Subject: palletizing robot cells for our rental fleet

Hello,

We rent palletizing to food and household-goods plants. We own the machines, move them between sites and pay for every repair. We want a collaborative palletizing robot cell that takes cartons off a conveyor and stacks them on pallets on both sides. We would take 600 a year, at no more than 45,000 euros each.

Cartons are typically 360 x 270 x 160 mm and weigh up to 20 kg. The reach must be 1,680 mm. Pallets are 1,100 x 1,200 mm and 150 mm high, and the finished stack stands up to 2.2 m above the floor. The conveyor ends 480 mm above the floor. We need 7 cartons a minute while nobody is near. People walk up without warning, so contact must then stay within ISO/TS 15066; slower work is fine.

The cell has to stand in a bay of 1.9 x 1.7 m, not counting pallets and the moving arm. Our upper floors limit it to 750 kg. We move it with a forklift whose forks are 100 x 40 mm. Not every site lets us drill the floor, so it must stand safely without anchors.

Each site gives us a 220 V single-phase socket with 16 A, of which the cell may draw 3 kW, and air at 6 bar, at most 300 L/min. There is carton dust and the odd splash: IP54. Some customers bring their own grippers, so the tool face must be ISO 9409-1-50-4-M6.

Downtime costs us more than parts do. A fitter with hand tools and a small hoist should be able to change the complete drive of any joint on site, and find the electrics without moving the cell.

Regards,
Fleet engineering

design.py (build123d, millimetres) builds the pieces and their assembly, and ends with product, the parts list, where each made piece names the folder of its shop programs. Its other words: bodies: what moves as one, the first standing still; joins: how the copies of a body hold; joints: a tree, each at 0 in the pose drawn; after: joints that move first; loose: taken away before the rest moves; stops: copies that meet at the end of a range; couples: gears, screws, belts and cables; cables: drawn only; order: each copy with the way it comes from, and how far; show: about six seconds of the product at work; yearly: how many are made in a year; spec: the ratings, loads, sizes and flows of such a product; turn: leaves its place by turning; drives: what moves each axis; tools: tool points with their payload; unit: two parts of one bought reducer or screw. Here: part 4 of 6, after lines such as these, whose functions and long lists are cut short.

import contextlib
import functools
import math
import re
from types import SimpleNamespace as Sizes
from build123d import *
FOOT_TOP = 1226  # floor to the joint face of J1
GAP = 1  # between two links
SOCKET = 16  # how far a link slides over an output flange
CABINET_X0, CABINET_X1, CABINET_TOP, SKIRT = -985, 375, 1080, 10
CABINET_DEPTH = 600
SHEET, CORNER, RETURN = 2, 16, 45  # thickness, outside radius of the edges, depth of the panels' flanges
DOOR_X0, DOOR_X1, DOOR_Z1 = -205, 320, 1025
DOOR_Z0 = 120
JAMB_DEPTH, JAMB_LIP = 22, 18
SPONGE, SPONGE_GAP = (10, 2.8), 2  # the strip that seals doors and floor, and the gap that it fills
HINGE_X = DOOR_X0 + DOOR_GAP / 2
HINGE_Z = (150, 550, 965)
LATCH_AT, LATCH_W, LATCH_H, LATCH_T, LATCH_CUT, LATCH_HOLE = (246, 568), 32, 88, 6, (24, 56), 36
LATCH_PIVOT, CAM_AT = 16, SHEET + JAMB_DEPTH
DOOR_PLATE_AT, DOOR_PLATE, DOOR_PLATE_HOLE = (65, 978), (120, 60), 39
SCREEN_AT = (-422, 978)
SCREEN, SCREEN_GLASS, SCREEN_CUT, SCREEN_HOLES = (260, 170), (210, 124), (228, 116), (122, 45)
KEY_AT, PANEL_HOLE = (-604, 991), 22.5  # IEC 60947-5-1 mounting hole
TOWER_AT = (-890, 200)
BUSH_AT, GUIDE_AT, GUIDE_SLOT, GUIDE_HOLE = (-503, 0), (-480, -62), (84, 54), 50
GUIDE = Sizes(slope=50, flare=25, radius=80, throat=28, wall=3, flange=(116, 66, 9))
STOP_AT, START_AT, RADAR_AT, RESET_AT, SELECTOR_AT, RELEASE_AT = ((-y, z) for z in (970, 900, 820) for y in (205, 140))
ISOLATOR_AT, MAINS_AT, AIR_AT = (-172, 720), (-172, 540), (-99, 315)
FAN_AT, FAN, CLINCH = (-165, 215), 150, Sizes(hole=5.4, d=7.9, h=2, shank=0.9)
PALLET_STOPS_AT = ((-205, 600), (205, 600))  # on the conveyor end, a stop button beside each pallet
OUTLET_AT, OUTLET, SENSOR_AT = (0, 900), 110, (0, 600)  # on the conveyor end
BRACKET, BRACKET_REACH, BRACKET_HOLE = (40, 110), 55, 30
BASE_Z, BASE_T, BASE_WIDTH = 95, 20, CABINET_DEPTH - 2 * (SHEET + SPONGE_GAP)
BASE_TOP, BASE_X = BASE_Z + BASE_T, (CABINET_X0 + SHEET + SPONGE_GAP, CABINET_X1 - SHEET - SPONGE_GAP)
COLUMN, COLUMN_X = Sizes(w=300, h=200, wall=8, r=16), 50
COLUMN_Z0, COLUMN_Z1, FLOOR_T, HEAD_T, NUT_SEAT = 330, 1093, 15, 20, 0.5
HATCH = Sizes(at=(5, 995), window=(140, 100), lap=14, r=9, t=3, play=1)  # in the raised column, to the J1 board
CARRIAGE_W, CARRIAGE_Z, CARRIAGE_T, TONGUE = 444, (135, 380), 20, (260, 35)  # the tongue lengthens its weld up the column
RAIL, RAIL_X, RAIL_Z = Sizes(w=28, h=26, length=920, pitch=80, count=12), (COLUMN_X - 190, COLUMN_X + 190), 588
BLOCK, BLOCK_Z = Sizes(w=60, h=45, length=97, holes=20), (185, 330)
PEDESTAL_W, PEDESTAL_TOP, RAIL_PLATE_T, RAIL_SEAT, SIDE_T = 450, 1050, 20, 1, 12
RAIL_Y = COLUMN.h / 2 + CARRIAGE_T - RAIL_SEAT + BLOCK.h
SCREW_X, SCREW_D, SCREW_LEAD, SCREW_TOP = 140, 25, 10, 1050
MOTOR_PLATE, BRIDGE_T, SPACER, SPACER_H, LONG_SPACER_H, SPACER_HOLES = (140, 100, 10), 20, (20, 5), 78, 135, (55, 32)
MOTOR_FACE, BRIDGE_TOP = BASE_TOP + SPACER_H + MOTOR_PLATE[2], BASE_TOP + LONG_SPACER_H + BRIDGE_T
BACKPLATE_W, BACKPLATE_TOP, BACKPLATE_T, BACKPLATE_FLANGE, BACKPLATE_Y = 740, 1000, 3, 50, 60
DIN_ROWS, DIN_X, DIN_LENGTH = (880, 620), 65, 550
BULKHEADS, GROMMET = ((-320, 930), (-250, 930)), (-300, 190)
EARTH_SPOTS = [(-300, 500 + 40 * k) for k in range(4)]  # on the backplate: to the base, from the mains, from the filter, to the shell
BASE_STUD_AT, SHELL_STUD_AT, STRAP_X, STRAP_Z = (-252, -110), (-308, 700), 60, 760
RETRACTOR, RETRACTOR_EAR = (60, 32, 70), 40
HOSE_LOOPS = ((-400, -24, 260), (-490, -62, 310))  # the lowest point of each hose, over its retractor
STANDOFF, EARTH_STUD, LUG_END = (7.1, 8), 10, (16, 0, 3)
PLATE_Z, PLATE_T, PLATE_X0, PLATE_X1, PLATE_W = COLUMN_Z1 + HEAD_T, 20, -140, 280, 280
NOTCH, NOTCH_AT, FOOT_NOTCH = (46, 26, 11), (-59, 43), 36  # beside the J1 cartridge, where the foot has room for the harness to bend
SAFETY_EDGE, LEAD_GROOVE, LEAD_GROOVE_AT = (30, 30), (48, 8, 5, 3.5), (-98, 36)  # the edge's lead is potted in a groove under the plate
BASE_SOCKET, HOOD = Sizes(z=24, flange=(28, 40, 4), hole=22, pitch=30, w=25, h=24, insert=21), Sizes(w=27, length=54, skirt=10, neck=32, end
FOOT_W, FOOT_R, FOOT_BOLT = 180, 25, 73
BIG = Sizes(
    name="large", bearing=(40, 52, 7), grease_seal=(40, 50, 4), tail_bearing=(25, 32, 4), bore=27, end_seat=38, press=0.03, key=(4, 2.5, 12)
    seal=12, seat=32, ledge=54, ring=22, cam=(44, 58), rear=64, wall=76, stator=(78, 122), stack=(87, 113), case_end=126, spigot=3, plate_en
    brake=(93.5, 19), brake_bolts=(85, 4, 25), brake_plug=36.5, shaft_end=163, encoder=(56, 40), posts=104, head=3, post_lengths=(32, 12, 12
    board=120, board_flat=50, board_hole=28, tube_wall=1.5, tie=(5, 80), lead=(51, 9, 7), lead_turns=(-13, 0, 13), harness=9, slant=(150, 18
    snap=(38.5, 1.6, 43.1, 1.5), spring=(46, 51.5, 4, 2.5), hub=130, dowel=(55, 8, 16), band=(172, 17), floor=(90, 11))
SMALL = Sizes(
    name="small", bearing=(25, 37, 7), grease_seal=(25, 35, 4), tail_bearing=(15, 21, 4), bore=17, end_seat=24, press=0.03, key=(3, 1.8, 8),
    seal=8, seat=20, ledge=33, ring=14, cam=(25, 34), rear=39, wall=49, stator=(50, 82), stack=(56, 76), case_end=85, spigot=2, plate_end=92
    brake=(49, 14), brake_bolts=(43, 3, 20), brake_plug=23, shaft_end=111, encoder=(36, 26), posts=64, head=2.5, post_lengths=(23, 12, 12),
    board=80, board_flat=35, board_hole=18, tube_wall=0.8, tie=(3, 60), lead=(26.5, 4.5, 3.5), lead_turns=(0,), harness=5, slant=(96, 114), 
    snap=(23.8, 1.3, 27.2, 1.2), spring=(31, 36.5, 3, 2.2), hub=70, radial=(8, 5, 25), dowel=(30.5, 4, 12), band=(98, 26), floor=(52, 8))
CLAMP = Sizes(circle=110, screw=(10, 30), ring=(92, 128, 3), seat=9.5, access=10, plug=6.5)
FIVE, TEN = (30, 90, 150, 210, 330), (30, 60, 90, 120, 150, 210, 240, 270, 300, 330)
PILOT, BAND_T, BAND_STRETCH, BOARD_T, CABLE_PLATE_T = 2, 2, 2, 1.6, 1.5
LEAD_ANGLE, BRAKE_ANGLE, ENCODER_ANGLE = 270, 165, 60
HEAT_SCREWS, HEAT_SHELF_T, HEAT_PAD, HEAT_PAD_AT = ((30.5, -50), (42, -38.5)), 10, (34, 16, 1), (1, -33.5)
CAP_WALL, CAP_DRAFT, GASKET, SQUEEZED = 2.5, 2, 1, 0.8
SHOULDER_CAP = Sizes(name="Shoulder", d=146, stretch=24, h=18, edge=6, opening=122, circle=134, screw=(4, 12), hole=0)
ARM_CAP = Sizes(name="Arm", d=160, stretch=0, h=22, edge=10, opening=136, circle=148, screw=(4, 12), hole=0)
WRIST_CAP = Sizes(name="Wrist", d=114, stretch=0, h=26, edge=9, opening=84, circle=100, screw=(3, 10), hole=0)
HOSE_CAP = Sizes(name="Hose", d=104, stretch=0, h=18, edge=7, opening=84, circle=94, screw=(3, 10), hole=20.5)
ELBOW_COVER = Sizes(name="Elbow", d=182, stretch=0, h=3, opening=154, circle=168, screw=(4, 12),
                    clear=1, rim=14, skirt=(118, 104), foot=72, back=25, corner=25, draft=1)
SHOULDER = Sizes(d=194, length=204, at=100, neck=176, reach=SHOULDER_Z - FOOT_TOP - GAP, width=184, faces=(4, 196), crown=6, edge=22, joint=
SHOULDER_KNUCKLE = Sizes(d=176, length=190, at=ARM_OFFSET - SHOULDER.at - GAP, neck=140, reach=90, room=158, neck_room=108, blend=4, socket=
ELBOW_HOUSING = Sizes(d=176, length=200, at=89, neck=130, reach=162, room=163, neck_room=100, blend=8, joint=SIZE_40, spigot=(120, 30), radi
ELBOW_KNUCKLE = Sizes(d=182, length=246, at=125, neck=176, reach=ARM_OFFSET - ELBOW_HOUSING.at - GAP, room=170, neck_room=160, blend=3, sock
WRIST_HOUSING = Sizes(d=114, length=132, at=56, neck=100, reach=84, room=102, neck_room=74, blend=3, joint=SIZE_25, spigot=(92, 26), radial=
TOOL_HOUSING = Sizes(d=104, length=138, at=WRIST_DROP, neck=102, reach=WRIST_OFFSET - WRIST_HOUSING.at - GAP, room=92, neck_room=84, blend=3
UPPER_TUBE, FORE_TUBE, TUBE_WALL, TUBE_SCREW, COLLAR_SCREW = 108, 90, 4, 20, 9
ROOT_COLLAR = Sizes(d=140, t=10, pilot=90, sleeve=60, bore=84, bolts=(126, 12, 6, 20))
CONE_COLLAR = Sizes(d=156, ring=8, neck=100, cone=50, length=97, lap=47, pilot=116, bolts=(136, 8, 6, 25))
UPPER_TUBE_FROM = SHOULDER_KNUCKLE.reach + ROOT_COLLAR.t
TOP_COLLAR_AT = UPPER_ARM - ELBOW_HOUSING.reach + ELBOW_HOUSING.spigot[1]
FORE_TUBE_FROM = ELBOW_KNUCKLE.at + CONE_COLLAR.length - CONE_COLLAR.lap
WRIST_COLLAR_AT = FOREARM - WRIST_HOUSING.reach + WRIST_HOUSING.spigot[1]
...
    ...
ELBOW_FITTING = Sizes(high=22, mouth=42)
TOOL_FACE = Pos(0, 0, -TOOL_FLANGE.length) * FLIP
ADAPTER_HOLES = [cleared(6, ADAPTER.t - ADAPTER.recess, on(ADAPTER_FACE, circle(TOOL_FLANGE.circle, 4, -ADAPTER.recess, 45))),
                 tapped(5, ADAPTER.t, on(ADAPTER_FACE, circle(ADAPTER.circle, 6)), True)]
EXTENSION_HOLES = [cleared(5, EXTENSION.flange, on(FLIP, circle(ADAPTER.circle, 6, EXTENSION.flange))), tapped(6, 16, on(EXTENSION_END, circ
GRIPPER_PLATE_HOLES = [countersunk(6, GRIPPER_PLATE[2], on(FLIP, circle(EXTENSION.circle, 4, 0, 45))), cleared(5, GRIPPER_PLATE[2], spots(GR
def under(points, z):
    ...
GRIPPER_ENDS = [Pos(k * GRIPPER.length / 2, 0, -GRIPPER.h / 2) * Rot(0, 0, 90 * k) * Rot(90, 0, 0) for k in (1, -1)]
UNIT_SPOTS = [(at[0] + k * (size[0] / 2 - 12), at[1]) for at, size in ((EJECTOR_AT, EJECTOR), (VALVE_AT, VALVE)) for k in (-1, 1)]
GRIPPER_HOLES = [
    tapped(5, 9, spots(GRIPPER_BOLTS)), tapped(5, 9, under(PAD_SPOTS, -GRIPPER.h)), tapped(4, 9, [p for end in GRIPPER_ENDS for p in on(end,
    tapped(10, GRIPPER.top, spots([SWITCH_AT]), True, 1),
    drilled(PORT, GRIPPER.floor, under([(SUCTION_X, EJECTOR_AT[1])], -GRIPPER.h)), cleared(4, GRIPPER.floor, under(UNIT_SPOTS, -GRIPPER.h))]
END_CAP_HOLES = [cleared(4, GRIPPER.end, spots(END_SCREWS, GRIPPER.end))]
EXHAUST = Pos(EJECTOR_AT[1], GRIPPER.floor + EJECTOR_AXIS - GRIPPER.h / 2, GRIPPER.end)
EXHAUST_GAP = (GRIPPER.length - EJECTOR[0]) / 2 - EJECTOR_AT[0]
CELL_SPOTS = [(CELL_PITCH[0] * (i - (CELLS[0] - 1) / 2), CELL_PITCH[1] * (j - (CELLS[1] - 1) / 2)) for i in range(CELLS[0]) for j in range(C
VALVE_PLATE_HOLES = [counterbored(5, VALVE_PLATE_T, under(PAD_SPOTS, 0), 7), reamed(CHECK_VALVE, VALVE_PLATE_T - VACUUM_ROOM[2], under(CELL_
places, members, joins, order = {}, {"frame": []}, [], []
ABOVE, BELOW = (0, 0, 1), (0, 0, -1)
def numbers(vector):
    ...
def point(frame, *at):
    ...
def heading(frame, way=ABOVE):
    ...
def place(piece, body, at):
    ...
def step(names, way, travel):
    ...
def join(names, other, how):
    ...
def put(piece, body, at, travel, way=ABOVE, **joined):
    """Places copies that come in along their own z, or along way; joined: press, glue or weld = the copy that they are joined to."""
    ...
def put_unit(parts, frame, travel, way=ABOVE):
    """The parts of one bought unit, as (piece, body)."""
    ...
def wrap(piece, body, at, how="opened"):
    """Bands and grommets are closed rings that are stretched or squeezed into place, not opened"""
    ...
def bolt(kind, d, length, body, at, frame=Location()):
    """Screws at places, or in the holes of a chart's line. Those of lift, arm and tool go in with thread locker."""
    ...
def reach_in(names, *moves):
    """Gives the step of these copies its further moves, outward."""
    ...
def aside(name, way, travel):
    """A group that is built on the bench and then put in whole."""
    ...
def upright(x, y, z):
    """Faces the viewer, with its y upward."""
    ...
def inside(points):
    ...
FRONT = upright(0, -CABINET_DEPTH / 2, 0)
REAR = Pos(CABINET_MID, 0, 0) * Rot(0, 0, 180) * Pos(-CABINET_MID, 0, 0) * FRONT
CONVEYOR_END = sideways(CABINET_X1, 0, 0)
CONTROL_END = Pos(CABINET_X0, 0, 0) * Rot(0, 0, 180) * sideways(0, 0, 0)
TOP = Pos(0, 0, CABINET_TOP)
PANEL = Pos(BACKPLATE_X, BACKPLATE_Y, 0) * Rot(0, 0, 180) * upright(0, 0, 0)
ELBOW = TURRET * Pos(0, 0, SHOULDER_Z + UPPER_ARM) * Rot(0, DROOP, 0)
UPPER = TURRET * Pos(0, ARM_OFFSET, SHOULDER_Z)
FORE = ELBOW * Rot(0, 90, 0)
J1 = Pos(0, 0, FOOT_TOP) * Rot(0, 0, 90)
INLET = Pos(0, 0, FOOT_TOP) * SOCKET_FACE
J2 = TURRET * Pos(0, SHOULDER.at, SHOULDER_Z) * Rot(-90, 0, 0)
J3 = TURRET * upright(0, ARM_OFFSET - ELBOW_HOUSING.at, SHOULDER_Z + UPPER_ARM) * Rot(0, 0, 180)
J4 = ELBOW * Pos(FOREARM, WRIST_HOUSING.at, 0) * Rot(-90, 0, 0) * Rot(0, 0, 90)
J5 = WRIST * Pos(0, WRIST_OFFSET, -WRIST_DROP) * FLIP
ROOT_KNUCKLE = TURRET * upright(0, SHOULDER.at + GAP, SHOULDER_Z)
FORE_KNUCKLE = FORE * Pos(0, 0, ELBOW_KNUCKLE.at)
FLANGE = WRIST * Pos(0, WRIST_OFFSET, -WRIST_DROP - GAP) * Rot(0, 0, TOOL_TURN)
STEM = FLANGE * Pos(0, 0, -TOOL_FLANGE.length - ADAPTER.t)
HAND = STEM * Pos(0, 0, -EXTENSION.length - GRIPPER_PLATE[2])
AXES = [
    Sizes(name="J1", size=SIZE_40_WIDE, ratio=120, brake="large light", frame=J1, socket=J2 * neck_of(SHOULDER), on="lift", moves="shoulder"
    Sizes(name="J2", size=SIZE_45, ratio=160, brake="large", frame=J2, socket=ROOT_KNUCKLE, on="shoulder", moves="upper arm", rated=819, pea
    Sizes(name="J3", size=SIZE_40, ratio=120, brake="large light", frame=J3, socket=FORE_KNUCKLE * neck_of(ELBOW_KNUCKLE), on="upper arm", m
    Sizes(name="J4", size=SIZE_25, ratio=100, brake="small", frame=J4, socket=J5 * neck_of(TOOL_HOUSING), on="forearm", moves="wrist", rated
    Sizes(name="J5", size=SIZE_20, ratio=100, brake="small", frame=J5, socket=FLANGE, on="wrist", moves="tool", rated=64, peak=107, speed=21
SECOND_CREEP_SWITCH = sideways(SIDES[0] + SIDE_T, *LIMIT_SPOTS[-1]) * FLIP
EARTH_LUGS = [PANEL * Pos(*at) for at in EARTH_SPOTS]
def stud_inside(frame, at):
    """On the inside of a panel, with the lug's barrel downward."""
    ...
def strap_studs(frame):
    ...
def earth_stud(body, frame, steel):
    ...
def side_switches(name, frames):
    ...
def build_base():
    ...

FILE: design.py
def build_lift():
    for x in RAIL_X:
        rail = upright(x, RAIL_Y, RAIL_Z)
        put("Rail", "frame", rail, 40)
        bolt("Cap", 8, 30, "frame", RAIL_SCREWS, rail)
        for z in BLOCK_Z:
            put("Rail block", "lift", upright(x, RAIL_Y, z), PEDESTAL_TOP + 60 - z, (0, 1, 0))
    screw, motor, support, bridge = Pos(SCREW_X, 0, 0), Pos(*MOTOR_AT, 0), Pos(SCREW_X, 0, BRIDGE_TOP), Pos(0, 0, BRIDGE_TOP - BRIDGE_T)
    put("Long spacer", "frame", spots(BRIDGE_POSTS, BASE_TOP), 20)

    def key(body, frame, shaft, z):
        put(f"Key {shaft.key}", body, frame * Pos(shaft.d / 2 - 0.5, 0, z), 10, (1, 0, 0))

    def pulley(name, body, frame, shaft):
        key(body, frame, shaft, KEY_Z)
        put(name, body, frame, PULLEY_TOP - PULLEY_FOOT + 2, BELOW)
        put("End washer", body, frame * Pos(0, 0, PULLEY_FOOT) * FLIP, 10)
        bolt("Cap", 6, 16, body, under([(0, 0)], PULLEY_FOOT - END_WASHER[2]), frame)
        put("Set screw M5x6", body, frame * Pos(-shaft.d / 2 - 6, 0, SET_SCREW_Z) * Rot(0, -90, 0), 10)

    carriage, nut = upright(0, COLUMN.h / 2 + CARRIAGE_T, 0), screw * Pos(0, 0, COLUMN_Z0 - FLOOR_T + NUT_SEAT)
    with aside("column", ABOVE, 1050):
        column, = put("Column", "lift", Pos(COLUMN_X, 0, COLUMN_Z0), 50)
        put("Column floor", "lift", Pos(0, 0, COLUMN_Z0 - FLOOR_T), 50, BELOW, weld=column)
        put("Column head", "lift", Pos(0, 0, COLUMN_Z1), 50, weld=column)
        put("Carriage", "lift", carriage, 50, BELOW, weld=column)
        hatch = Pos(COLUMN_X, 0, COLUMN_Z0) * HATCH_FACE * Pos(0, 0, -HATCH.t)
        put("Hatch gasket", "lift", hatch * Pos(0, 0, -(SQUEEZED + GASKET) / 2), 20)
        put("Hatch", "lift", hatch, 20)
        bolt("Sunk", 4, 8, "lift", HATCH_HOLES[0], hatch)
        put("Buffer", "lift", on(carriage, CARRIAGE_HOLES[1].at), 20)
        step(place("Ball screw", "lift screw", screw) + place("Ball nut", "lift", nut), list(BELOW), 860)
        bolt("Cap", 6, 25, "lift", NUT_SCREWS, nut)
        with aside("screw support", BELOW, SUPPORT_TOP - PULLEY_FOOT):
            put("Bridge", "frame", bridge, 20)
            put_unit([("Screw support", "frame"), ("Support sleeve", "lift screw")], support, 60)
            bolt("Cap", 6, 25, "frame", SUPPORT_SCREWS, support)
        put("Lock nut M20", "lift screw", screw * Pos(0, 0, SUPPORT_FOOT) * FLIP, SUPPORT_FOOT - PULLEY_FOOT)
        key("lift screw", screw, SCREW_END, BRAKE_KEY_Z)
        put("Brake sleeve", "frame", spots(SCREW_BRAKE_SPOTS, BRAKE_TOP), 20, BELOW)
        step(place("Screw brake", "frame", Location()) + place("Screw brake disc", "lift screw", screw), list(BELOW), BRAKE_TOP - PULLEY_FOOT + 2)
        bolt("Cap", 5, 70, "frame", SCREW_BRAKE_SCREWS)
        pulley("Screw pulley", "lift screw", screw, SCREW_END)
    bolt("Cap", 8, 30, "lift", CARRIAGE_HOLES[0], carriage)
    bolt("Cap", 8, 180, "frame", BRIDGE_HOLES[0], bridge)  # tightened with the column down, so that the nut centres the screw
    put("Spacer", "frame", spots(MOTOR_POSTS, BASE_TOP), 20)
    with aside("lift motor", ABOVE, 100):
        put("Motor plate", "frame", motor * Pos(0, 0, BASE_TOP + SPACER_H), 20)
        step(place("Lift motor", "frame", motor * Pos(0, 0, MOTOR_FACE)) + place("Lift motor shaft", "lift motor", motor), list(ABOVE), 60)
        bolt("Cap", 6, 20, "frame", MOTOR_SCREWS, motor * Pos(0, 0, MOTOR_FACE))
        pulley("Motor pulley", "lift motor", motor, MOTOR_SHAFT)
    wrap("Lift belt", "frame", screw * Pos(0, 0, BELT_Z), "wound")  # it is endless: it goes in under both pulleys, and up over their flanges with the motor slid in
    put("Washer M8", "frame", spots(MOTOR_POSTS, MOTOR_FACE), 20)
    bolt("Cap", 8, 100, "frame", spots(MOTOR_POSTS, MOTOR_FACE + 1.6))
    put("Stop bar", "frame", Pos(0, 0, PEDESTAL_TOP), 60)
    bolt("Cap", 10, 30, "frame", STOP_BAR_HOLES[0], Pos(0, 0, PEDESTAL_TOP))


def build_electrics():
    with aside("backplate", (0, 1, 0), 60):
        plate, = put("Backplate", "frame", PANEL, 20)
        put("Standoff", "frame", on(PANEL, under(STANDOFF_SPOTS, 0)), 20, BELOW, press=plate)
        for row, level in enumerate(DIN_ROWS):
            frame = PANEL * Pos(DIN_X, level)
            rail, = put("DIN rail", "frame", frame, 20)
            bolt("Button", 5, 8, "frame", spots(DIN_SCREWS, 1), frame)
            units = [(x, name) for name, (in_row, x, _) in RAIL_UNITS.items() if in_row == row] + [(SECOND_CONTACTOR_X, "Contactor")] * row
            for x, name in sorted(units):
                put(name, "frame", PANEL * Pos(x, level), 20, snap=rail)
        for name, (at, size) in PLATE_UNITS.items():
            put(name, "frame", PANEL * Pos(*at), 160)
            bolt("Button", 5, 8, "frame", spots(unit_spots(size), 2), PANEL * Pos(*at))
        put("Earth lug", "frame", EARTH_LUGS, 20)
        put("Toothed washer M5", "frame", on(PANEL, spots(EARTH_SPOTS, 1)), 20)
        bolt("Button", 5, 8, "frame", spots(EARTH_SPOTS, 2), PANEL)
        put("Conduit fitting", "frame", on(PANEL, under(BULKHEADS, -BACKPLATE_T)), 30)
        put("Lock nut M25", "frame", on(PANEL, spots(BULKHEADS)), 20)
        wrap("Grommet", "frame", PANEL * Pos(*GROMMET))
    reach_in(["@backplate"], (-15, 0, 0), (0, 340, 0))
    bolt("Cap", 8, 12, "frame", BACKPLATE_SCREWS, PANEL)
    side_switches("Creep switch", [SECOND_CREEP_SWITCH])
    put("Sensor gland", "frame", spots(PALLET_GLANDS, BASE_TOP), 15)
    put("Hose retractor", "frame", [Pos(x, y, BASE_TOP) for x, y, _ in HOSE_LOOPS], 20)
    bolt("Button", 5, 10, "frame", spots(RETRACTOR_SPOTS, BASE_TOP + 3))


def build_door(side, frame, panel):
    door, latch = f"{side} door", f"{side} latch"
    back, lip = -SHEET - JAMB_DEPTH, JAMB_LIP - SHEET
    jambs = put("Door jamb", "frame", on(frame, [Pos(DOOR_X0 - SHEET, DOOR_Z1, back) * FLIP, Pos(DOOR_X1 + SHEET, DOOR_Z0, back) * Rot(0, 180, 0)]), 40, weld=panel)
    lintels = put("Door lintel", "frame", on(frame, [Pos(DOOR_X1 - lip, DOOR_Z1 + SHEET, back) * Rot(0, 0, -90) * FLIP, Pos(DOOR_X0 + lip, DOOR_Z0 - SHEET, back) * Rot(0, 0, 90) * FLIP]), 40, weld=panel)

    earth_stud("frame", strap_studs(frame)[0], panel)

    def hang():
        seal, = put("Door seal", "frame", frame * Pos(*DOOR_MIDDLE, -JAMB_DEPTH), 40)
        for strip in jambs + lintels:
            join([seal], strip, "glue")
        pivot = frame * Pos(LATCH_AT[0], LATCH_AT[1] + LATCH_PIVOT)
        with aside(door, heading(frame), 80):
            earth_stud(door, strap_studs(frame)[1], *put("Door", door, frame, 20))
            for z in HINGE_Z:
                put_unit([("Hinge", "frame"), ("Hinge leaf", door)], frame * Pos(HINGE_X, z), 20)
            bolt("Button", 5, 10, door, inside(hinge_spots(1)), frame)
            step(place("Latch", door, frame * Pos(*LATCH_AT)) + place("Latch barrel", latch, pivot), heading(frame), 40)
            bolt("Button", 4, 6, door, inside(LATCH_SPOTS), frame * Pos(*LATCH_AT))
            put("Door plate", door, frame * Pos(*DOOR_PLATE_AT), 20)
            bolt("Button", 4, 8, door, spots(DOOR_PLATE_SPOTS, SHEET), frame)
            put("Nut M4", door, on(frame, inside(DOOR_PLATE_SPOTS)), 12)
        bolt("Button", 5, 10, "frame", inside(hinge_spots(-1)), frame)
        put("Latch cam", latch, pivot * Pos(0, 0, -CAM_AT), 12, BELOW)
        bolt("Button", 5, 10, latch, under([(0, 0)], -CAM_AT - 3), pivot)
    return hang


def panel_device(name, frame, at, nut="Ring nut M22"):
    put(name, "frame", on(frame, spots(at)), 65)
    put(nut, "frame", on(frame, inside(at)), 65)


def build_cabinet():
    with aside("cabinet", ABOVE, PLATE_Z + 10):
        front, = put("Front panel", "frame", FRONT, 50)
        rear, = put("Rear panel", "frame", REAR, 50)
        doors = [build_door("front", FRONT, front), build_door("rear", REAR, rear)]
        earth_stud("frame", stud_inside(REAR, SHELL_STUD_AT), rear)
        top, = put("Top panel", "frame", TOP, 80)
        ends = put("Control end", "frame", CONTROL_END, 50, weld=top) + put("Conveyor end", "frame", CONVEYOR_END, 50, weld=top)
        put("Clinch nut M4", "frame", on(CONTROL_END, inside(vent_spots(FAN, FAN_AT))), 10, press=ends[0])
        for panel, j in ((front, -1), (rear, 1)):
            join([top, *ends], panel, "weld")
            for x, i in ((CABINET_X0 + CORNER, -1), (CABINET_X1 - CORNER, 1)):
                corner = Plane((x, j * (CABINET_DEPTH / 2 - CORNER), CABINET_TOP - CORNER), x_dir=(0, 0, 1) if i == j else (i, 0, 0), z_dir=(0, j, 0))
                put("Ball corner", "frame", Location(corner), 40, (0.7071, 0.7071, 0), weld=panel)
        for hang in doors:
            hang()
        put("Column wiper", "frame", TOP * Pos(COLUMN_X, 0, -SHEET) * FLIP, 30, glue=top)
        put_unit([("Screen", "frame"), ("Screen seal", "frame"), ("Screen glass", "frame")], FRONT * Pos(*SCREEN_AT), 60)
        bolt("Button", 4, 6, "frame", inside(corners(*SCREEN_HOLES, SCREEN_AT)), FRONT)
        panel_device("Key switch", FRONT, [KEY_AT])
        panel_device("Stop button", CONTROL_END, [STOP_AT])
        panel_device("Stop button", CONVEYOR_END, PALLET_STOPS_AT)
        panel_device("Push button", CONTROL_END, [START_AT, RESET_AT, RELEASE_AT])
        panel_device("Release selector", CONTROL_END, [SELECTOR_AT])
        panel_device("Isolator", CONTROL_END, [ISOLATOR_AT])
        panel_device("Mains gland", CONTROL_END, [MAINS_AT], "Lock nut M20x1.5")
        panel_device("Air inlet", CONTROL_END, [AIR_AT], "Lock nut M20x1.5")
        panel_device("Sensor gland", CONVEYOR_END, [SENSOR_GLAND_AT], "Lock nut M12")
        panel_device("Safety socket", CONTROL_END, [RADAR_AT], "Lock nut M12")
        panel_device("Hose bush", TOP, [BUSH_AT], "Lock nut M32")
        put_unit([(f"Tower {part}", "frame") for part in ("foot", "pole", "head", "lens")], TOP * Pos(*TOWER_AT), 30)
        put("Ring nut M22", "frame", on(TOP, inside([TOWER_AT])), 30)
        put("Hose guide", "frame", TOP * Pos(*GUIDE_AT), 50)
        bolt("Button", 4, 8, "frame", inside(GUIDE_SPOTS), TOP)
        put("Filter fan", "frame", CONTROL_END * Pos(*FAN_AT), 70)
        bolt("Button", 4, 16, "frame", FAN_SCREWS, CONTROL_END * Pos(*FAN_AT))
        put("Outlet filter", "frame", CONVEYOR_END * Pos(*OUTLET_AT), 70)
        reach_in(bolt("Button", 4, 8, "frame", inside(vent_spots(OUTLET, OUTLET_AT)), CONVEYOR_END), (-80, 0, 0), (0, 0, -OUTLET_AT[1] - OUTLET))
        bracket = CONVEYOR_END * Pos(*SENSOR_AT) * Rot(0, 180, 0)
        put("Sensor bracket", "frame", bracket, 20, BELOW)
        bolt("Button", 5, 10, "frame", under(BRACKET_SPOTS, -SHEET), bracket)
        put("Nut M5", "frame", on(bracket, spots(BRACKET_SPOTS, SHEET)), 12)
        put("Carton sensor", "frame", bracket * Pos(0, SHEET - BRACKET[1] / 2, -PHOTO_EYE_OUT) * Rot(-90, 0, 0), 10)
        bolt("Button", 3, 8, "frame", PHOTO_EYE_SPOTS, bracket)
    for frame in (CONTROL_END, CONVEYOR_END):
        middle = frame * Pos(0, BASE_Z + BASE_T / 2, -SHEET)
        put("Shell shim", "frame", [middle * Pos(0, 0, -SPONGE_GAP), middle * Rot(0, 180, 0)], BASE_T + 5, (0, -1, 0))
        bolt("Button", 6, 16, "frame", spots(SHELL_SCREWS), frame)


def build_foot():
    plate, top, foot = Pos(0, 0, PLATE_Z), Pos(0, 0, PLATE_Z + PLATE_T), Pos(0, 0, FOOT_TOP)
    with aside("arm plate", ABOVE, 40):
        name, = put("Arm plate", "lift", plate, 30)
        put("Safety edge", "lift", plate, 20, BELOW, glue=name)
        put("Dowel 8x16", "lift", top * Pos(*FOOT_DOWEL, -10), 20, press=name)
    bolt("Cap", 12, 25, "lift", ARM_PLATE_HOLES[0], plate)
    put("Foot", "lift", foot, 30)
    bolt("Cap", 12, 120, "lift", FOOT_HOLES[0], foot)
    socket, = put("Base socket", "lift", INLET, 20)
    bolt("Cap", 3, 10, "lift", spots(SOCKET_SPOTS, BASE_SOCKET.flange[2]), INLET)
    put("Base connector", "lift", INLET, 30, snap=socket)
    put("Conduit fitting", "lift", on(INLET, HOOD_THREAD.at), 30)


def build_electronics(axis):
    core, frame, body = axis.size.core, axis.frame, axis.on
    top = board_at(core) + BOARD_T
    if core is BIG:
        bridge, = put("Heat bridge", body, frame, 50, BELOW)
        bolt("Cap", 4, 45, body, HEAT_BRIDGE_HOLES[0], frame)
        put("Heat pad", body, frame * Pos(*HEAT_PAD_AT, -HEAT_TOP) * FLIP, 10, glue=bridge)
    put(f"Drive board {core.name}", body, frame * Pos(0, 0, -board_at(core)) * FLIP, 40)
    put(f"Post {core.post_lengths[2]}", body, on(frame, post_spots(core, top)), 12)
    put(f"Cable plate {core.name}", body, frame * Pos(0, 0, -top - core.post_lengths[2]) * FLIP, 20)
    bolt("Button", 3, 6, body, post_spots(core, top + core.post_lengths[2] + CABLE_PLATE_T), frame)


def build_joint(axis):
    """Builds the cartridge on the bench, and screws it into the housing that is there."""
    size, core, frame, fixed, output, rotor = axis.size, axis.size.core, axis.frame, axis.on, axis.moves, f"{axis.name} rotor"
    out, long = axis.socket * Pos(0, 0, GAP) * FLIP, core.shaft_end + 40
    gear, kind = f"{size.unit} to {axis.ratio}", core.name

    def at(depth):
        return frame * Pos(0, 0, -depth)

    def bearing(depth, way):
        """It is pressed on by its inner ring."""
        join(put_unit([(f"Bearing outer {kind}", fixed), (f"Bearing inner {kind}", rotor)], at(depth), 50, way)[1:], shaft, "press")

    with aside(f"{axis.name} cartridge", heading(frame), long + 30):
        case, = put(f"Motor case {size.name}", fixed, frame, 20)
        put(f"Grease seal {kind}", fixed, at(core.rear - PILOT) * FLIP, 15, BELOW, press=case)
        axis.stator, = put(f"Stator {size.name}", fixed, frame, 60, BELOW, glue=case)
        put(f"Preload spring {kind}", fixed, at(core.wall - core.bearing[2]) * FLIP, 70)
        with aside(f"{axis.name} rotor shaft", heading(frame, BELOW), 100):
            shaft, = put(f"Rotor shaft {kind}", rotor, frame, 20)
            join(put_unit([(f"Tail outer {kind}", rotor), (f"Tail inner {kind}", output)], at(core.shaft_end), 20, BELOW)[:1], shaft, "press")
            axis.rotor, = put(f"Rotor {size.name}", rotor, frame, 90, BELOW, glue=shaft)
            bearing(core.wall, ABOVE)
        plate, = put(f"Bearing plate {size.name}", fixed, frame, 50, BELOW)
        bearing(brake_at(core), BELOW)
        wrap(f"Snap ring {kind}", rotor, at(brake_at(core)) * FLIP)
        # The wave generator is pressed on with the shaft's tail on an anvil; then the splines slide over it.
        put(f"Cam key {kind}", rotor, frame * Location(key_floor(core)), 10)
        axis.cam, = put(f"Wave generator {gear}", rotor, frame, 20, press=shaft)
        axis.flexspline, = place(f"Flexspline {gear}", output, out)
        step([*place(f"Circular spline {gear}", fixed, frame), axis.flexspline], heading(frame), 30)
        put(f"Lead sleeve {kind}", fixed, on(at(core.plate_end), spots(lead_spots(core))), 20, BELOW, glue=plate)
        bolt("Cap", *core.tie, fixed, tie_spots(size, core.plate_end), frame)
        put(f"Brake hub {axis.brake}", rotor, frame, 30, BELOW, glue=shaft)
        put_unit([(f"Brake {axis.brake}", fixed), (f"Brake disc {axis.brake}", rotor)], frame, 40, BELOW)
        bolt("Cap", *core.brake_bolts[1:], fixed, brake_screws(core), frame)
        flange, = put(f"Output flange {size.unit}", output, out, 20)
        bolt("Cap", *size.output[2:], output, output_flange_holes(size)[0], out)
        radius, d, length = core.dowel
        put(f"Dowel {d}x{length}", output, out * Pos(radius, 0, GAP + SOCKET - 0.625 * length), 20, press=flange)
        tube, = put(f"Cable tube {kind}", output, at(head_at(core) + core.head), long, BELOW, glue=flange)
        put(f"Motor ring {kind}", rotor, frame, 25, BELOW, glue=shaft)
        put(f"Output ring {kind}", output, frame, 20, BELOW, glue=tube)
        put(f"Post {core.post_lengths[0]}", fixed, on(frame, post_spots(core, core.plate_end)), 12)
        put(f"Encoder head {kind}", fixed, at(head_at(core)) * FLIP, 15)
        put(f"Post {core.post_lengths[1]}", fixed, on(frame, post_spots(core, head_at(core) + core.head)), 12)
        if core is BIG:
            build_electronics(axis)
    bolt("Cap", *size.mount[2:], fixed, mount_holes(size), frame)
    put(f"Output seal {size.unit}", fixed, at(core.seal), 45, press=axis.housing)
    if core is SMALL:
        build_electronics(axis)


def fasten_link(axis, link):
    core = axis.size.core
    if core is SMALL:
        bolt("Sunk", *core.radial[1:], axis.moves, socket_holes(axis.size)[0], axis.socket)
    join(wrap(f"Band {core.name}", axis.moves, axis.socket), link, "press")


def clamp_link(axis, link, inward, out=(), dodge=()):
    """Ring and screws come in by an open end of the link. inward: from the floor to where they turn toward it; dodge: the ring's step aside, past a ledge."""
    seat, way = -SOCKET - CLAMP.seat, Vector(heading(axis.socket, BELOW))
    reach_in(put("Clamp ring", axis.moves, axis.socket * Pos(0, 0, seat) * FLIP, inward / 3), *dodge, way * 2 * inward / 3, *out)
    reach_in(put("Cap screw M{}x{}".format(*CLAMP.screw), axis.moves, on(axis.socket, under(clamp_spots(axis.size.clamp), seat - CLAMP.ring[2])), inward - 12), *out)
    fasten_link(axis, link)


def plug_access(body, frame, housing, radius, name):
    for angle, at in zip(FIVE, far_wall(housing, radius)):
        put("Access plug" if angle == 90 else "Slanted access plug", body, frame * at, 20, glue=name)


def close(cap, body, frame, name=None):
    put(f"{cap.name} gasket", body, frame * Pos(0, 0, (SQUEEZED - GASKET) / 2), 20)
    put(name or f"{cap.name} cap", body, frame * Pos(0, 0, SQUEEZED), 140 if name else 40)
    bolt("Button" if name else "Cap", *cap.screw, body, spots(cap_spots(cap), SQUEEZED + 3), frame)


def hose_holder(body, frame, reach=HOLDER_REACH):
    """frame: at the holder's foot, with x pointing away from the link."""
    put("Hose holder" if reach == HOLDER_REACH else "Long hose holder", body, frame, 20, (1, 0, 0))
    put("Holder sleeve", body, frame * Rot(0, 90, 0), reach + HOLDER_RING / 2 + 2)
    bolt("Cap", 6, 20, body, holder_screw(reach), frame)
    return frame * Pos(reach, 0, 0)


def hose_clamp(name, body, frame, tube, on_tube, reach=HOLDER_REACH):
    put(name, body, frame, 600, clamp=on_tube)
    return hose_holder(body, frame * Pos(tube / 2 + CLAMP_BOSS, 0, 0), reach)

def build_arm():
    base, shoulder, elbow, level, turn = AXES
    base.housing = "Foot-1"
    build_joint(base)
    shoulder.housing, = put("Shoulder housing", "shoulder", J2, 40, (0, -1, 0))
    clamp_link(base, shoulder.housing, SHOULDER.reach - SOCKET - CLAMP.seat, [Vector(heading(J2)) * 200], [Vector(heading(J2, BELOW)) * 20])
    plug_access("shoulder", J2, SHOULDER, SHOULDER.width / 2, shoulder.housing)
    build_joint(shoulder)
    put("Breather", "shoulder", J2 * SHOULDER_BREATHER, 15)
    rings = [hose_holder("shoulder", J2 * SHOULDER_HOLDER * Rot(0, -90, 0) * Rot(90, 0, 0))]

    knuckle, = put("Shoulder knuckle", "upper arm", ROOT_KNUCKLE, 40, BELOW)
    clamp_link(shoulder, knuckle, SHOULDER_KNUCKLE.length + 20)
    root, top = UPPER * Pos(0, 0, SHOULDER_KNUCKLE.reach), UPPER * Pos(0, 0, TOP_COLLAR_AT)
    collar, = put("Root collar", "upper arm", root, 20)
    bolt("Cap", *ROOT_COLLAR.bolts[2:], "upper arm", ROOT_COLLAR_HOLES[0], root)
    tube, = put("Upper tube", "upper arm", UPPER * Pos(0, 0, UPPER_TUBE_FROM), 80, glue=collar)
    bolt("Sunk", 4, 12, "upper arm", UPPER_TUBE_HOLES[0], UPPER * Pos(0, 0, UPPER_TUBE_FROM))
    for name, z in zip(("Black band clamp", "Upper band clamp"), UPPER_CLAMPS):
        rings.append(hose_clamp(name, "upper arm", UPPER * Pos(0, 0, z) * Rot(0, 0, 180), UPPER_TUBE, tube))
    collar, = put("Top collar", "upper arm", top, 70, glue=tube)
    bolt("Sunk", 4, 10, "upper arm", TOP_COLLAR_HOLES[1], top)
    put("Cable clip", "upper arm", top * Pos(0, 0, -CABLE_CLIP_AT), 20, (1, 0, 0), glue=collar)
    wrap("Hose tie", "upper arm", UPPER * Pos(*HOSE_TIE_AT), "tied")
    elbow.housing, = put("Elbow housing", "upper arm", J3, 50, (0, -1, 0), glue=collar)
    bolt("Sunk", *ELBOW_HOUSING.radial[1:], "upper arm", TOP_COLLAR_HOLES[0], top)
    build_joint(elbow)

    knuckle, = put("Elbow knuckle", "forearm", FORE_KNUCKLE, 40, (0, -1, 0))
    clamp_link(elbow, knuckle, ELBOW_KNUCKLE.reach - SOCKET - CLAMP.seat, [Vector(heading(FORE_KNUCKLE, BELOW)) * 200])
    plug_access("forearm", FORE_KNUCKLE, ELBOW_KNUCKLE, ELBOW_KNUCKLE.d / 2, knuckle)
    bolt("Button", 6, 6, "forearm", BLANKED_HOLES, FORE_KNUCKLE)
    collar, = put("Cone collar", "forearm", FORE_KNUCKLE, 20)
    bolt("Cap", *CONE_COLLAR.bolts[2:], "forearm", CONE_COLLAR_HOLES[0], FORE_KNUCKLE)
    tube, = put("Forearm tube", "forearm", FORE * Pos(0, 0, FORE_TUBE_FROM), 70, glue=collar)
    bolt("Sunk", 4, 10, "forearm", CONE_COLLAR_HOLES[1], FORE_KNUCKLE)
    for x, angle, reach in zip(FORE_CLAMPS, (90, 180 - HOSE_LEAN), (HOLDER_REACH, LONG_HOLDER_REACH)):
        rings.append(hose_clamp("Forearm band clamp", "forearm", FORE * Pos(0, 0, x) * Rot(0, 0, angle), FORE_TUBE, tube, reach))
    end = FORE * Pos(0, 0, WRIST_COLLAR_AT)
    collar, = put("Wrist collar", "forearm", end, 70, glue=tube)
    bolt("Sunk", 4, 10, "forearm", WRIST_COLLAR_HOLES[1], end)
    level.housing, = put("Wrist housing", "forearm", J4, 50, (0, -1, 0), glue=collar)
    bolt("Sunk", *WRIST_HOUSING.radial[1:], "forearm", WRIST_COLLAR_HOLES[0], end)
    build_joint(level)

    turn.housing, = put("Tool housing", "wrist", J5, 40, (0, -1, 0))
    fasten_link(level, turn.housing)
    build_joint(turn)
    close(SHOULDER_CAP, "shoulder", J2 * cap_end_of(SHOULDER))
    close(ARM_CAP, "upper arm", ROOT_KNUCKLE * cap_end_of(SHOULDER_KNUCKLE))
    close(ARM_CAP, "upper arm", J3 * cap_end_of(ELBOW_HOUSING))
    close(ELBOW_COVER, "forearm", FORE_KNUCKLE * cap_end_of(ELBOW_KNUCKLE), "Elbow cover")
    close(WRIST_CAP, "forearm", J4 * cap_end_of(WRIST_HOUSING))
    lid = J5 * cap_end_of(TOOL_HOUSING)
    put("Hose gasket", "wrist", lid * Pos(0, 0, (SQUEEZED - GASKET) / 2), 20)
    with aside("hose cap", ABOVE, 40):
        put("Hose cap", "wrist", lid * Pos(0, 0, SQUEEZED), 20)
        put("Hose elbow", "wrist", HOSE_ELBOW, 20)
        put("Lock nut M20x1.5", "wrist", HOSE_ELBOW * Pos(0, 0, -CAP_WALL) * FLIP, 25)
    bolt("Cap", *HOSE_CAP.screw, "wrist", spots(cap_spots(HOSE_CAP), SQUEEZED + 3), lid)
    return rings


HOSE_ELBOW = J5 * cap_end_of(TOOL_HOUSING) * Pos(0, 0, SQUEEZED + HOSE_CAP.h) * Rot(0, 0, 36)
TOOL_BOARD_AT = TOOL_FLANGE.room - TOOL_FLANGE.post
SILENCER_AT = HAND * GRIPPER_ENDS[0] * EXHAUST


def build_tool():
    with aside("tool flange", BELOW, 40):
        flange, = put("Tool flange", "tool", FLANGE, 20)
        put(f"Post {TOOL_FLANGE.post}", "tool", on(FLANGE, circle(TOOL_FLANGE.posts, 3, -TOOL_FLANGE.room)), 70)
        put("Tool board", "tool", FLANGE * Pos(0, 0, -TOOL_BOARD_AT), 60)  # with the gripper's lead plugged in, which then hangs out of the flange
        bolt("Button", 3, 6, "tool", circle(TOOL_FLANGE.posts, 3, BOARD_T - TOOL_BOARD_AT), FLANGE)
    fasten_link(AXES[-1], flange)
    face = FLANGE * Pos(0, 0, -TOOL_FLANGE.length)
    put("Dowel 6x16", "tool", FLANGE * TOOL_FACE * Pos(0, TOOL_FLANGE.circle / 2, -8), 20, press=flange)
    put("Adapter", "tool", face, 20, BELOW)
    bolt("Cap", 6, 16, "tool", ADAPTER_HOLES[0], face)
    put("Extension", "tool", STEM, 20, BELOW)
    bolt("Button", 5, 16, "tool", EXTENSION_HOLES[0], STEM)
    name, = put("Gripper plate", "tool", HAND, 20, BELOW)
    bolt("Sunk", 6, 20, "tool", GRIPPER_PLATE_HOLES[0], HAND)
    put("Cable bush", "tool", HAND, 20, BELOW, press=name)
    # Tube and lead are drawn out of the extension and plugged into the valve through the gripper's window; four screws and these two plugs take the gripper off.
    plate = HAND * Pos(0, 0, -GRIPPER.h - SQUEEZED - VALVE_PLATE_T)
    with aside("gripper", BELOW, 40):
        put("Gripper body", "tool", HAND, 20)
        ejector, _ = put_unit([("Ejector", "tool"), ("Port seal", "tool")], HAND * Pos(*EJECTOR_AT, GRIPPER.floor - GRIPPER.h), 180, (1, 0, 0))
        put("Air valve", "tool", HAND * Pos(*VALVE_AT, GRIPPER.floor - GRIPPER.h), 150, (-1, 0, 0))
        put("Bonded seal M4", "tool", on(HAND, GRIPPER_HOLES[-1].at), 10)
        bolt("Button", 4, 10, "tool", under(UNIT_SPOTS, -GRIPPER.h - 1), HAND)
        put("Vacuum switch", "tool", HAND * Pos(*SWITCH_AT), 20)
        put("Outlet seal", "tool", SILENCER_AT * Pos(0, 0, -GRIPPER.end - EXHAUST_GAP), 20, glue=ejector)
        for name, end in zip(("Exhaust cap", "End cap"), on(HAND, GRIPPER_ENDS)):
            put(name, "tool", end, 20)
            bolt("Cap", 4, 12, "tool", END_CAP_HOLES[0], end)
        put("Silencer", "tool", SILENCER_AT, 20)
        put("Vacuum gasket", "tool", HAND * Pos(0, 0, -GRIPPER.h - (SQUEEZED + GASKET) / 2), 20, BELOW)
        name, = put("Valve plate", "tool", plate, 20, BELOW)
        bolt("Cap", 5, 25, "tool", VALVE_PLATE_HOLES[0], plate)
        put("Check valve", "tool", on(plate, spots(CELL_SPOTS)), 20, BELOW, press=name)
        put("Foam pad", "tool", plate * Pos(0, 0, -PAD[2]), 20, BELOW, glue=name)
    for side in (GRIPPER_PLATE_HOLES[1].at[:2], GRIPPER_PLATE_HOLES[1].at[2:]):
        reach_in(bolt("Cap", 5, 16, "tool", side, HAND), heading(HAND, (0, 3 * side[0].position.Y, 0)))


def stack_pallet():
    long, wide = CARTON[0] + 2, CARTON[1] + 2
    lengthwise = [(wide * (i - 1.5), long * (1 - j), 90) for j in range(3) for i in range(4)]
    crosswise = [(long * (i - 1), wide * (1.5 - j), 0) for j in range(4) for i in range(3)]
    layers = [lengthwise, crosswise[:-1], lengthwise[:4] + [(long * (i - 1), (long - wide) / 2, 0) for i in range(3)]]
    pallet = Pos(PALLET_X, PALLET_Y, 0) * Rot(0, 0, PALLET_TURN)
    below = [(put("Pallet", "load", pallet, 200)[0], 0, 0, PALLET[0], PALLET[1])]
    for k, layer in enumerate(layers):
        names = put("Carton", "load", [pallet * Pos(x, y + STACK_Y, PALLET[2] + k * CARTON[2]) * Rot(0, 0, turn) for x, y, turn in layer], 150)
        here = [(name, x, y, *(CARTON[1::-1] if turn else CARTON[:2])) for name, (x, y, turn) in zip(names, layer)]
        joins.extend([a[0], b[0], "rests"] for a in here for b in below if abs(a[1] - b[1]) < (a[3] + b[3]) / 2 - 10 and abs(a[2] - b[2]) < (a[4] + b[4]) / 2 - 10)
        below = here


build_base()
build_lift()
build_electrics()
build_cabinet()
build_foot()
HOSE_RINGS = build_arm()
build_tool()
stack_pallet()


# ================================================================ cables and hoses
def cable(d, finish, *legs, bend=4.5):
    """Straight runs between corners, bent to more than three diameters. A leg is (body, frame, corner, corner, ...)."""
    line = [(body, point(frame, *at)) for body, frame, *ats in legs for at in ats]
    ways = [(b - a).normalized() for (_, a), (_, b) in zip(line, line[1:])]
    runs = [(b - a).length for (_, a), (_, b) in zip(line, line[1:])]
    halves = [0, *[math.tan(math.radians(u.get_angle(v)) / 2) for u, v in zip(ways, ways[1:])], 0]
    through = [(*line[0], ways[0])]
    for k in range(1, len(line) - 1):
        (body, corner), u, v = line[k], ways[k - 1], ways[k]
        if halves[k] < 0.01:
            through.append((body, corner, u))
            continue
        radius = min(bend * d, runs[k - 1] / (halves[k - 1] + halves[k]), runs[k] / (halves[k] + halves[k + 1]))
        middle = corner + (v - u).normalized() * radius * (math.hypot(1, halves[k]) - 1)
        through += [(body, corner - u * radius * halves[k], u), *[(body, middle, (u + v).normalized())] * (halves[k] > 0.5), (body, corner + v * radius * halves[k], v)]
    through.append((*line[-1], ways[-1]))
    kept = [p for k, p in enumerate(through) if k == len(through) - 1 or (through[k + 1][1] - p[1]).length > 1.5]
    return {"d": d, "finish": finish, "through": [[body, numbers(at), numbers(way)] for body, at, way in kept]}


WORLD = Location()
BLACK, GREY, BLUE, GREEN, ORANGE, EARTH = "black rubber", "grey plastic", "blue plastic", "green plastic", "orange plastic", "green yellow plastic"
ARM_INLET = point(INLET, 0, 0, HOOD_TOP + 24)


def plug_depth(core):
    return board_at(core) + BOARD_T + core.plug


def harness(d, *legs):
    return cable(d, BLACK, *legs, bend=3.1)


def arriving(axis, end=None):
    """From the link's neck along the motor, past the board's flat, and over into the inlet plug or on to another end."""
    core, neck = axis.size.core, {"J2": SHOULDER, "J3": ELBOW_HOUSING, "J4": WRIST_HOUSING, "J5": TOOL_HOUSING}[axis.name]
    r = (axis.size.body + core.harness) / 2 + 1
    slant = [(0, r, -core.slant[0]), (0, core.way_in, -core.slant[1])] if r > core.way_in + 1 else []
    return (axis.on, axis.frame, (0, r if slant else core.way_in, -neck.at), *slant, (0, core.way_in, -plug_depth(core)), (*(end or core.plug_in), -plug_depth(core)))


def leaving(axis, x=0):
    """From the outlet plug over into the cable tube, where it twists with the joint."""
    core = axis.size.core
    return (axis.on, axis.frame, (-core.plug_out, 0, -plug_depth(core)), (x, 0, -plug_depth(core)))


def winding(body, frame, radius, angles, levels, swell=False):
    """Points of a helix about z, every 45 degrees or less; with swell it starts and ends on the axis."""
    def spot(t):
        return point(frame, *polar(radius * math.sin(math.pi * t) ** (2 * swell), angles[0] + (angles[1] - angles[0]) * t), levels[0] + (levels[1] - levels[0]) * t)

    steps = math.ceil(abs(angles[1] - angles[0]) / 45)
    return [[body, numbers(spot(k / steps)), numbers((spot(k / steps + 0.001) - spot(k / steps - 0.001)).normalized())] for k in range(steps + 1)]


def spliced(first, middle, last):
    return {**first, "through": first["through"] + middle + last["through"]}


def joint_leads(axis):
    """Motor, brake and encoder, each to its plug under the board. The large boards are plugged on the bench, open to all sides.
    At the small joints each lead winds round the shaft, so that the board is plugged in front of the housing and then set on its posts."""
    core, board, cables = axis.size.core, board_at(axis.size.core), []
    leads = (*[(core.lead[2], ORANGE, core.lead[0], LEAD_ANGLE + turn, core.stator[1], 360, (core.plate_end + 6, board - 24)) for turn in core.lead_turns],
             (2, BLACK, core.brake_plug, BRAKE_ANGLE, brake_at(core) + core.brake[1], 150, (head_at(core) - 4, head_at(core) - 3)),
             (2, GREY, encoder_plug(core), ENCODER_ANGLE, head_at(core) + core.head, -180, (board - 8, board - 7)))
    for d, finish, r, angle, start, turn, (low, high) in leads:
        if core is BIG:
            cables.append(cable(d, finish, (axis.on, axis.frame, (*polar(r, angle), -start), (*polar(r, angle), -board))))
            continue
        ease, way = math.copysign(math.degrees(3 * d / r), turn), heading(axis.frame, BELOW)
        ends = [[axis.on, numbers(point(axis.frame, *polar(r, at), -depth)), way] for at, depth in ((angle - turn, start), (angle - turn, core.plate_end), (angle, board))]
        middle = winding(axis.on, axis.frame, r, (angle - turn + ease, angle - ease), (-low, -high))
        cables.append({"d": d, "finish": finish, "through": ends[:1 + (start < core.plate_end)] + middle + ends[2:]})
    return cables


def encoder_plug(core):
    return core.encoder[0] / 2


def arm_cables():
    base, shoulder, elbow, level, turn = AXES
    well, drop, tap_d = FOOT_TOP - plug_depth(BIG), (NOTCH_AT[0] - 2, NOTCH_AT[1]), 7
    (groove_x, groove_y), rise = LEAD_GROOVE_AT, NOTCH_AT[0] - NOTCH[0] / 2 + 10
    floor, (feed, tap), tube, lead = -GRIPPER.h + GRIPPER.floor, TOOL_PLUGS, CABLE_BUSH.tube, CABLE_BUSH.lead
    valve_face, ejector_face = VALVE_AT[0] + VALVE[0] / 2, EJECTOR_AT[0] - EJECTOR[0] / 2
    plug = point(FLANGE, *feed, BOARD_T + 5 - TOOL_BOARD_AT)

    def slack(side):
        """A turn in the hollow of the extension."""
        return winding("tool", STEM * Pos(*(lead if side else tube)), 18 - 4 * side, (90 - 180 * side, 450 - 180 * side), (0, -EXTENSION.hollow[2]), True)[1:-1]

    return [
        harness(BIG.harness, ("lift", WORLD, tuple(INLET.position), (*drop, ARM_INLET.Z), (*drop, well), (0, 0, well)), ("shoulder", J1, (0, 0, GAP + SOCKET)), arriving(shoulder, (0, 0)),
                ("upper arm", J2, (0, 0, GAP + SOCKET)), ("upper arm", UPPER, (0, 0, 0)), arriving(elbow)),
        *[harness(tap_d, (axis.on, axis.frame, (*start, -plug_depth(BIG)), (*BIG.plug_in, -plug_depth(BIG))))
          for axis, start in ((base, (BIG.plug_in[0], -BIG.plug_in[0] * drop[0] / drop[1])), (shoulder, (0, BIG.plug_in[1])))],
        harness(BIG.harness, ("lift", INLET, (0, 0, HOOD_TOP + 24), (0, 0, BASE_SOCKET.h + BASE_SOCKET.insert))),
        harness(SMALL.harness, leaving(elbow), ("forearm", J3, (0, 0, GAP + SOCKET)), ("forearm", ELBOW, (0, 0, 0)), arriving(level)),
        harness(SMALL.harness, leaving(level), ("wrist", J4, (0, 0, GAP + SOCKET)), arriving(turn)),
        harness(3, leaving(turn, -4.7), ("tool", J5, (-4.7, 0, GAP + SOCKET + 5)), ("tool", WORLD, tuple(plug + Vector(0, 0, 5)), tuple(plug))),
        cable(3, GREY, ("lift", WORLD, (groove_x - 18, groove_y, PLATE_Z + 1.5), (rise, groove_y, PLATE_Z + 1.5), (rise, groove_y, ARM_INLET.Z - 3), (-FOOT_W / 2, groove_y, ARM_INLET.Z - 3)), bend=3.1),
        spliced(cable(3, BLACK, ("tool", FLANGE, (*tap, -TOOL_BOARD_AT)), ("tool", STEM, (*lead, 0))), slack(1),
                cable(3, BLACK, ("tool", STEM, (*lead, -EXTENSION.hollow[2])), ("tool", HAND, (*lead, -26), (valve_face, -14, -26)))),
        spliced(cable(8, BLUE, ("wrist", HOSE_ELBOW, (0, 0, 0), (0, 0, -10)), ("wrist", J5, (1.8, 0, -SMALL.shaft_end - 10)), ("tool", J5, (1.8, 0, GAP + SOCKET)), ("tool", FLANGE, (0, 0, -40)), ("tool", STEM, (*tube, 0))),
                slack(0), cable(8, BLUE, ("tool", STEM, (*tube, -EXTENSION.hollow[2])), ("tool", HAND, (*tube, floor + 16), (valve_face, tube[1], floor + 16)), bend=3.1)),
        cable(8, BLUE, ("tool", HAND, (valve_face, EJECTOR_AT[1], floor + EJECTOR_AXIS), (ejector_face, EJECTOR_AT[1], floor + EJECTOR_AXIS))),
        cable(4, BLUE, ("tool", HAND, (valve_face, EJECTOR_AT[1] + 9, floor + EJECTOR_AXIS), (ejector_face, EJECTOR_AT[1] + 9, floor + EJECTOR_AXIS))),  # blow-off
        cable(4, BLUE, ("tool", HAND, (SWITCH_AT[0] + 2.2, SWITCH_AT[1], -12), (SWITCH_AT[0] + 2.2, SWITCH_AT[1], -32), (SWITCH_AT[0] + 2.2, EJECTOR_AT[1] - EJECTOR[1] / 2, -32))),
        cable(3, BLACK, ("tool", HAND, (SWITCH_AT[0] - 2.2, SWITCH_AT[1], -12), (SWITCH_AT[0] - 2.2, SWITCH_AT[1], -36), (0, SWITCH_AT[1], -36), (-20, -16, -36), (valve_face, -16, -36))),
        *[inner for axis in AXES for inner in joint_leads(axis)]]


def hoses():
    """Each keeps a loop inside the cabinet, which is drawn out through the top when the lift rises or J1 turns, and which a retractor pulls back."""
    def at(body, frame, spot, way):
        return [body, numbers(point(frame, *spot)), numbers(Vector(heading(frame, way)).normalized())]

    def loop(bulkhead, x, y, bottom):
        start = point(PANEL, *bulkhead, -BACKPLATE_T - 24)
        return ("frame", WORLD, tuple(start), (start.X, GUIDE_AT[1], start.Z), (start.X, GUIDE_AT[1], bottom), (x, y, bottom))

    power = cable(HOSE - 2, BLACK, loop(BULKHEADS[0], *BUSH_AT, HOSE_LOOPS[0][2]), ("frame", TOP, (*BUSH_AT, 30)))
    power["through"] += [at("frame", TOP, (-478, 3, 92), (1, 0.12, 1.1)), at("frame", TOP, (-395, 16, 121), (1, 0.17, 0)), at("lift", TOP, (-280, 36, 92), (1, 0.14, -0.3)),
                         at("lift", WORLD, tuple(ARM_INLET), (1, 0, 0))]
    knee = (GUIDE_AT[0] - 140, GUIDE_AT[1], -140 * math.tan(math.radians(GUIDE.slope)))
    air = cable(HOSE, BLACK, loop(BULKHEADS[1], *knee[:2], HOSE_LOOPS[1][2]), ("frame", TOP, knee, (*GUIDE_AT, 0)))
    flare, (run, rise) = GUIDE.radius + GUIDE.throat / 2, polar(1, GUIDE.slope - GUIDE.flare)
    air["through"].append(at("frame", TOP, (GUIDE_AT[0] + flare * (polar(1, GUIDE.slope)[1] - rise), GUIDE_AT[1], flare * (run - polar(1, GUIDE.slope)[0])), (run, 0, rise)))
    rings = [[at(body, ring, (0, 0, k * HOLDER_T / 2), ABOVE) for k in (-1, 1)] for body, ring in zip(("shoulder", "upper arm", "upper arm", "forearm", "forearm"), HOSE_RINGS)]
    arch = [((-139, 4, 690), (-0.35, 0.03, 1)), ((-190, 10, 836), (-0.3, 0, 1)), ((-206, 10, 930), (0, 0, 1)), ((-178, 6, 1005), (1, -0.1, 1)), ((-112, 0, 1034), (1, -0.15, 0)), ((-36, -16, 1004), (1, -0.3, -0.7))]
    air["through"] += [at("frame", TOP, (-340, -54, 63), (1, 0.1, 0.28)), at("shoulder", TOP, (-245, -42, 100), (1, 0.13, 0.6)), at("shoulder", TOP, (-172, -29, 178), (0.55, 0.1, 1)), *rings[0],
                       at("upper arm", UPPER, (-128, -100, 190), (0.04, 0.55, 1)), at("upper arm", UPPER, HOSE_TIE_AT, ABOVE), *rings[1], *rings[2], *[at("upper arm", UPPER, *p) for p in arch],
                       at("forearm", ELBOW, (45, 150, 122), (1, -0.35, -0.85)), at("forearm", ELBOW, (135, 120, 36), (1, -0.25, -0.75)), *rings[3],
                       at("forearm", ELBOW, (440, 80, 62), (1, -0.15, 0.42)), at("forearm", ELBOW, (600, 63, 110), (1, -0.05, 0.14)), *rings[4],
                       at("wrist", HOSE_ELBOW, (4 - ELBOW_FITTING.mouth, 0, ELBOW_FITTING.high), (1, 0, 0))]
    return [power, air, *[cable(2, GREY, ("frame", WORLD, (x, y, BASE_TOP + RETRACTOR[2]), (x, y, z - HOSE / 2))) for x, y, z in HOSE_LOOPS]]


def port(unit, side, shift=0, z=24):
    """A terminal on top of a unit (side 1) or under it (side -1), in the backplate's coordinates."""
    if unit in RAIL_UNITS:
        row, x, size = RAIL_UNITS[unit]
        return x + shift, DIN_ROWS[row] + side * size[1] / 2, z
    (x, y), size = PLATE_UNITS[unit]
    return x + shift, y + side * size[1] / 2, z


def to_lug(frame, straight, body="frame"):
    return body, frame, (LUG_END[0] + straight, *LUG_END[1:]), LUG_END


def from_lug(frame, straight):
    return "frame", frame, LUG_END, (LUG_END[0] + straight, *LUG_END[1:])


def door_strap(door, frame):
    """Hangs in a loop round the jamb."""
    (fixed, moving), low = (stud * Pos(0, 0, 1) for stud in strap_studs(frame)), STRAP_Z - 130
    return cable(4, EARTH, from_lug(fixed, 25), ("frame", frame, (HINGE_X - STRAP_X, low, -50)), (door, frame, (HINGE_X + STRAP_X, low, -50)), to_lug(moving, 25, door))
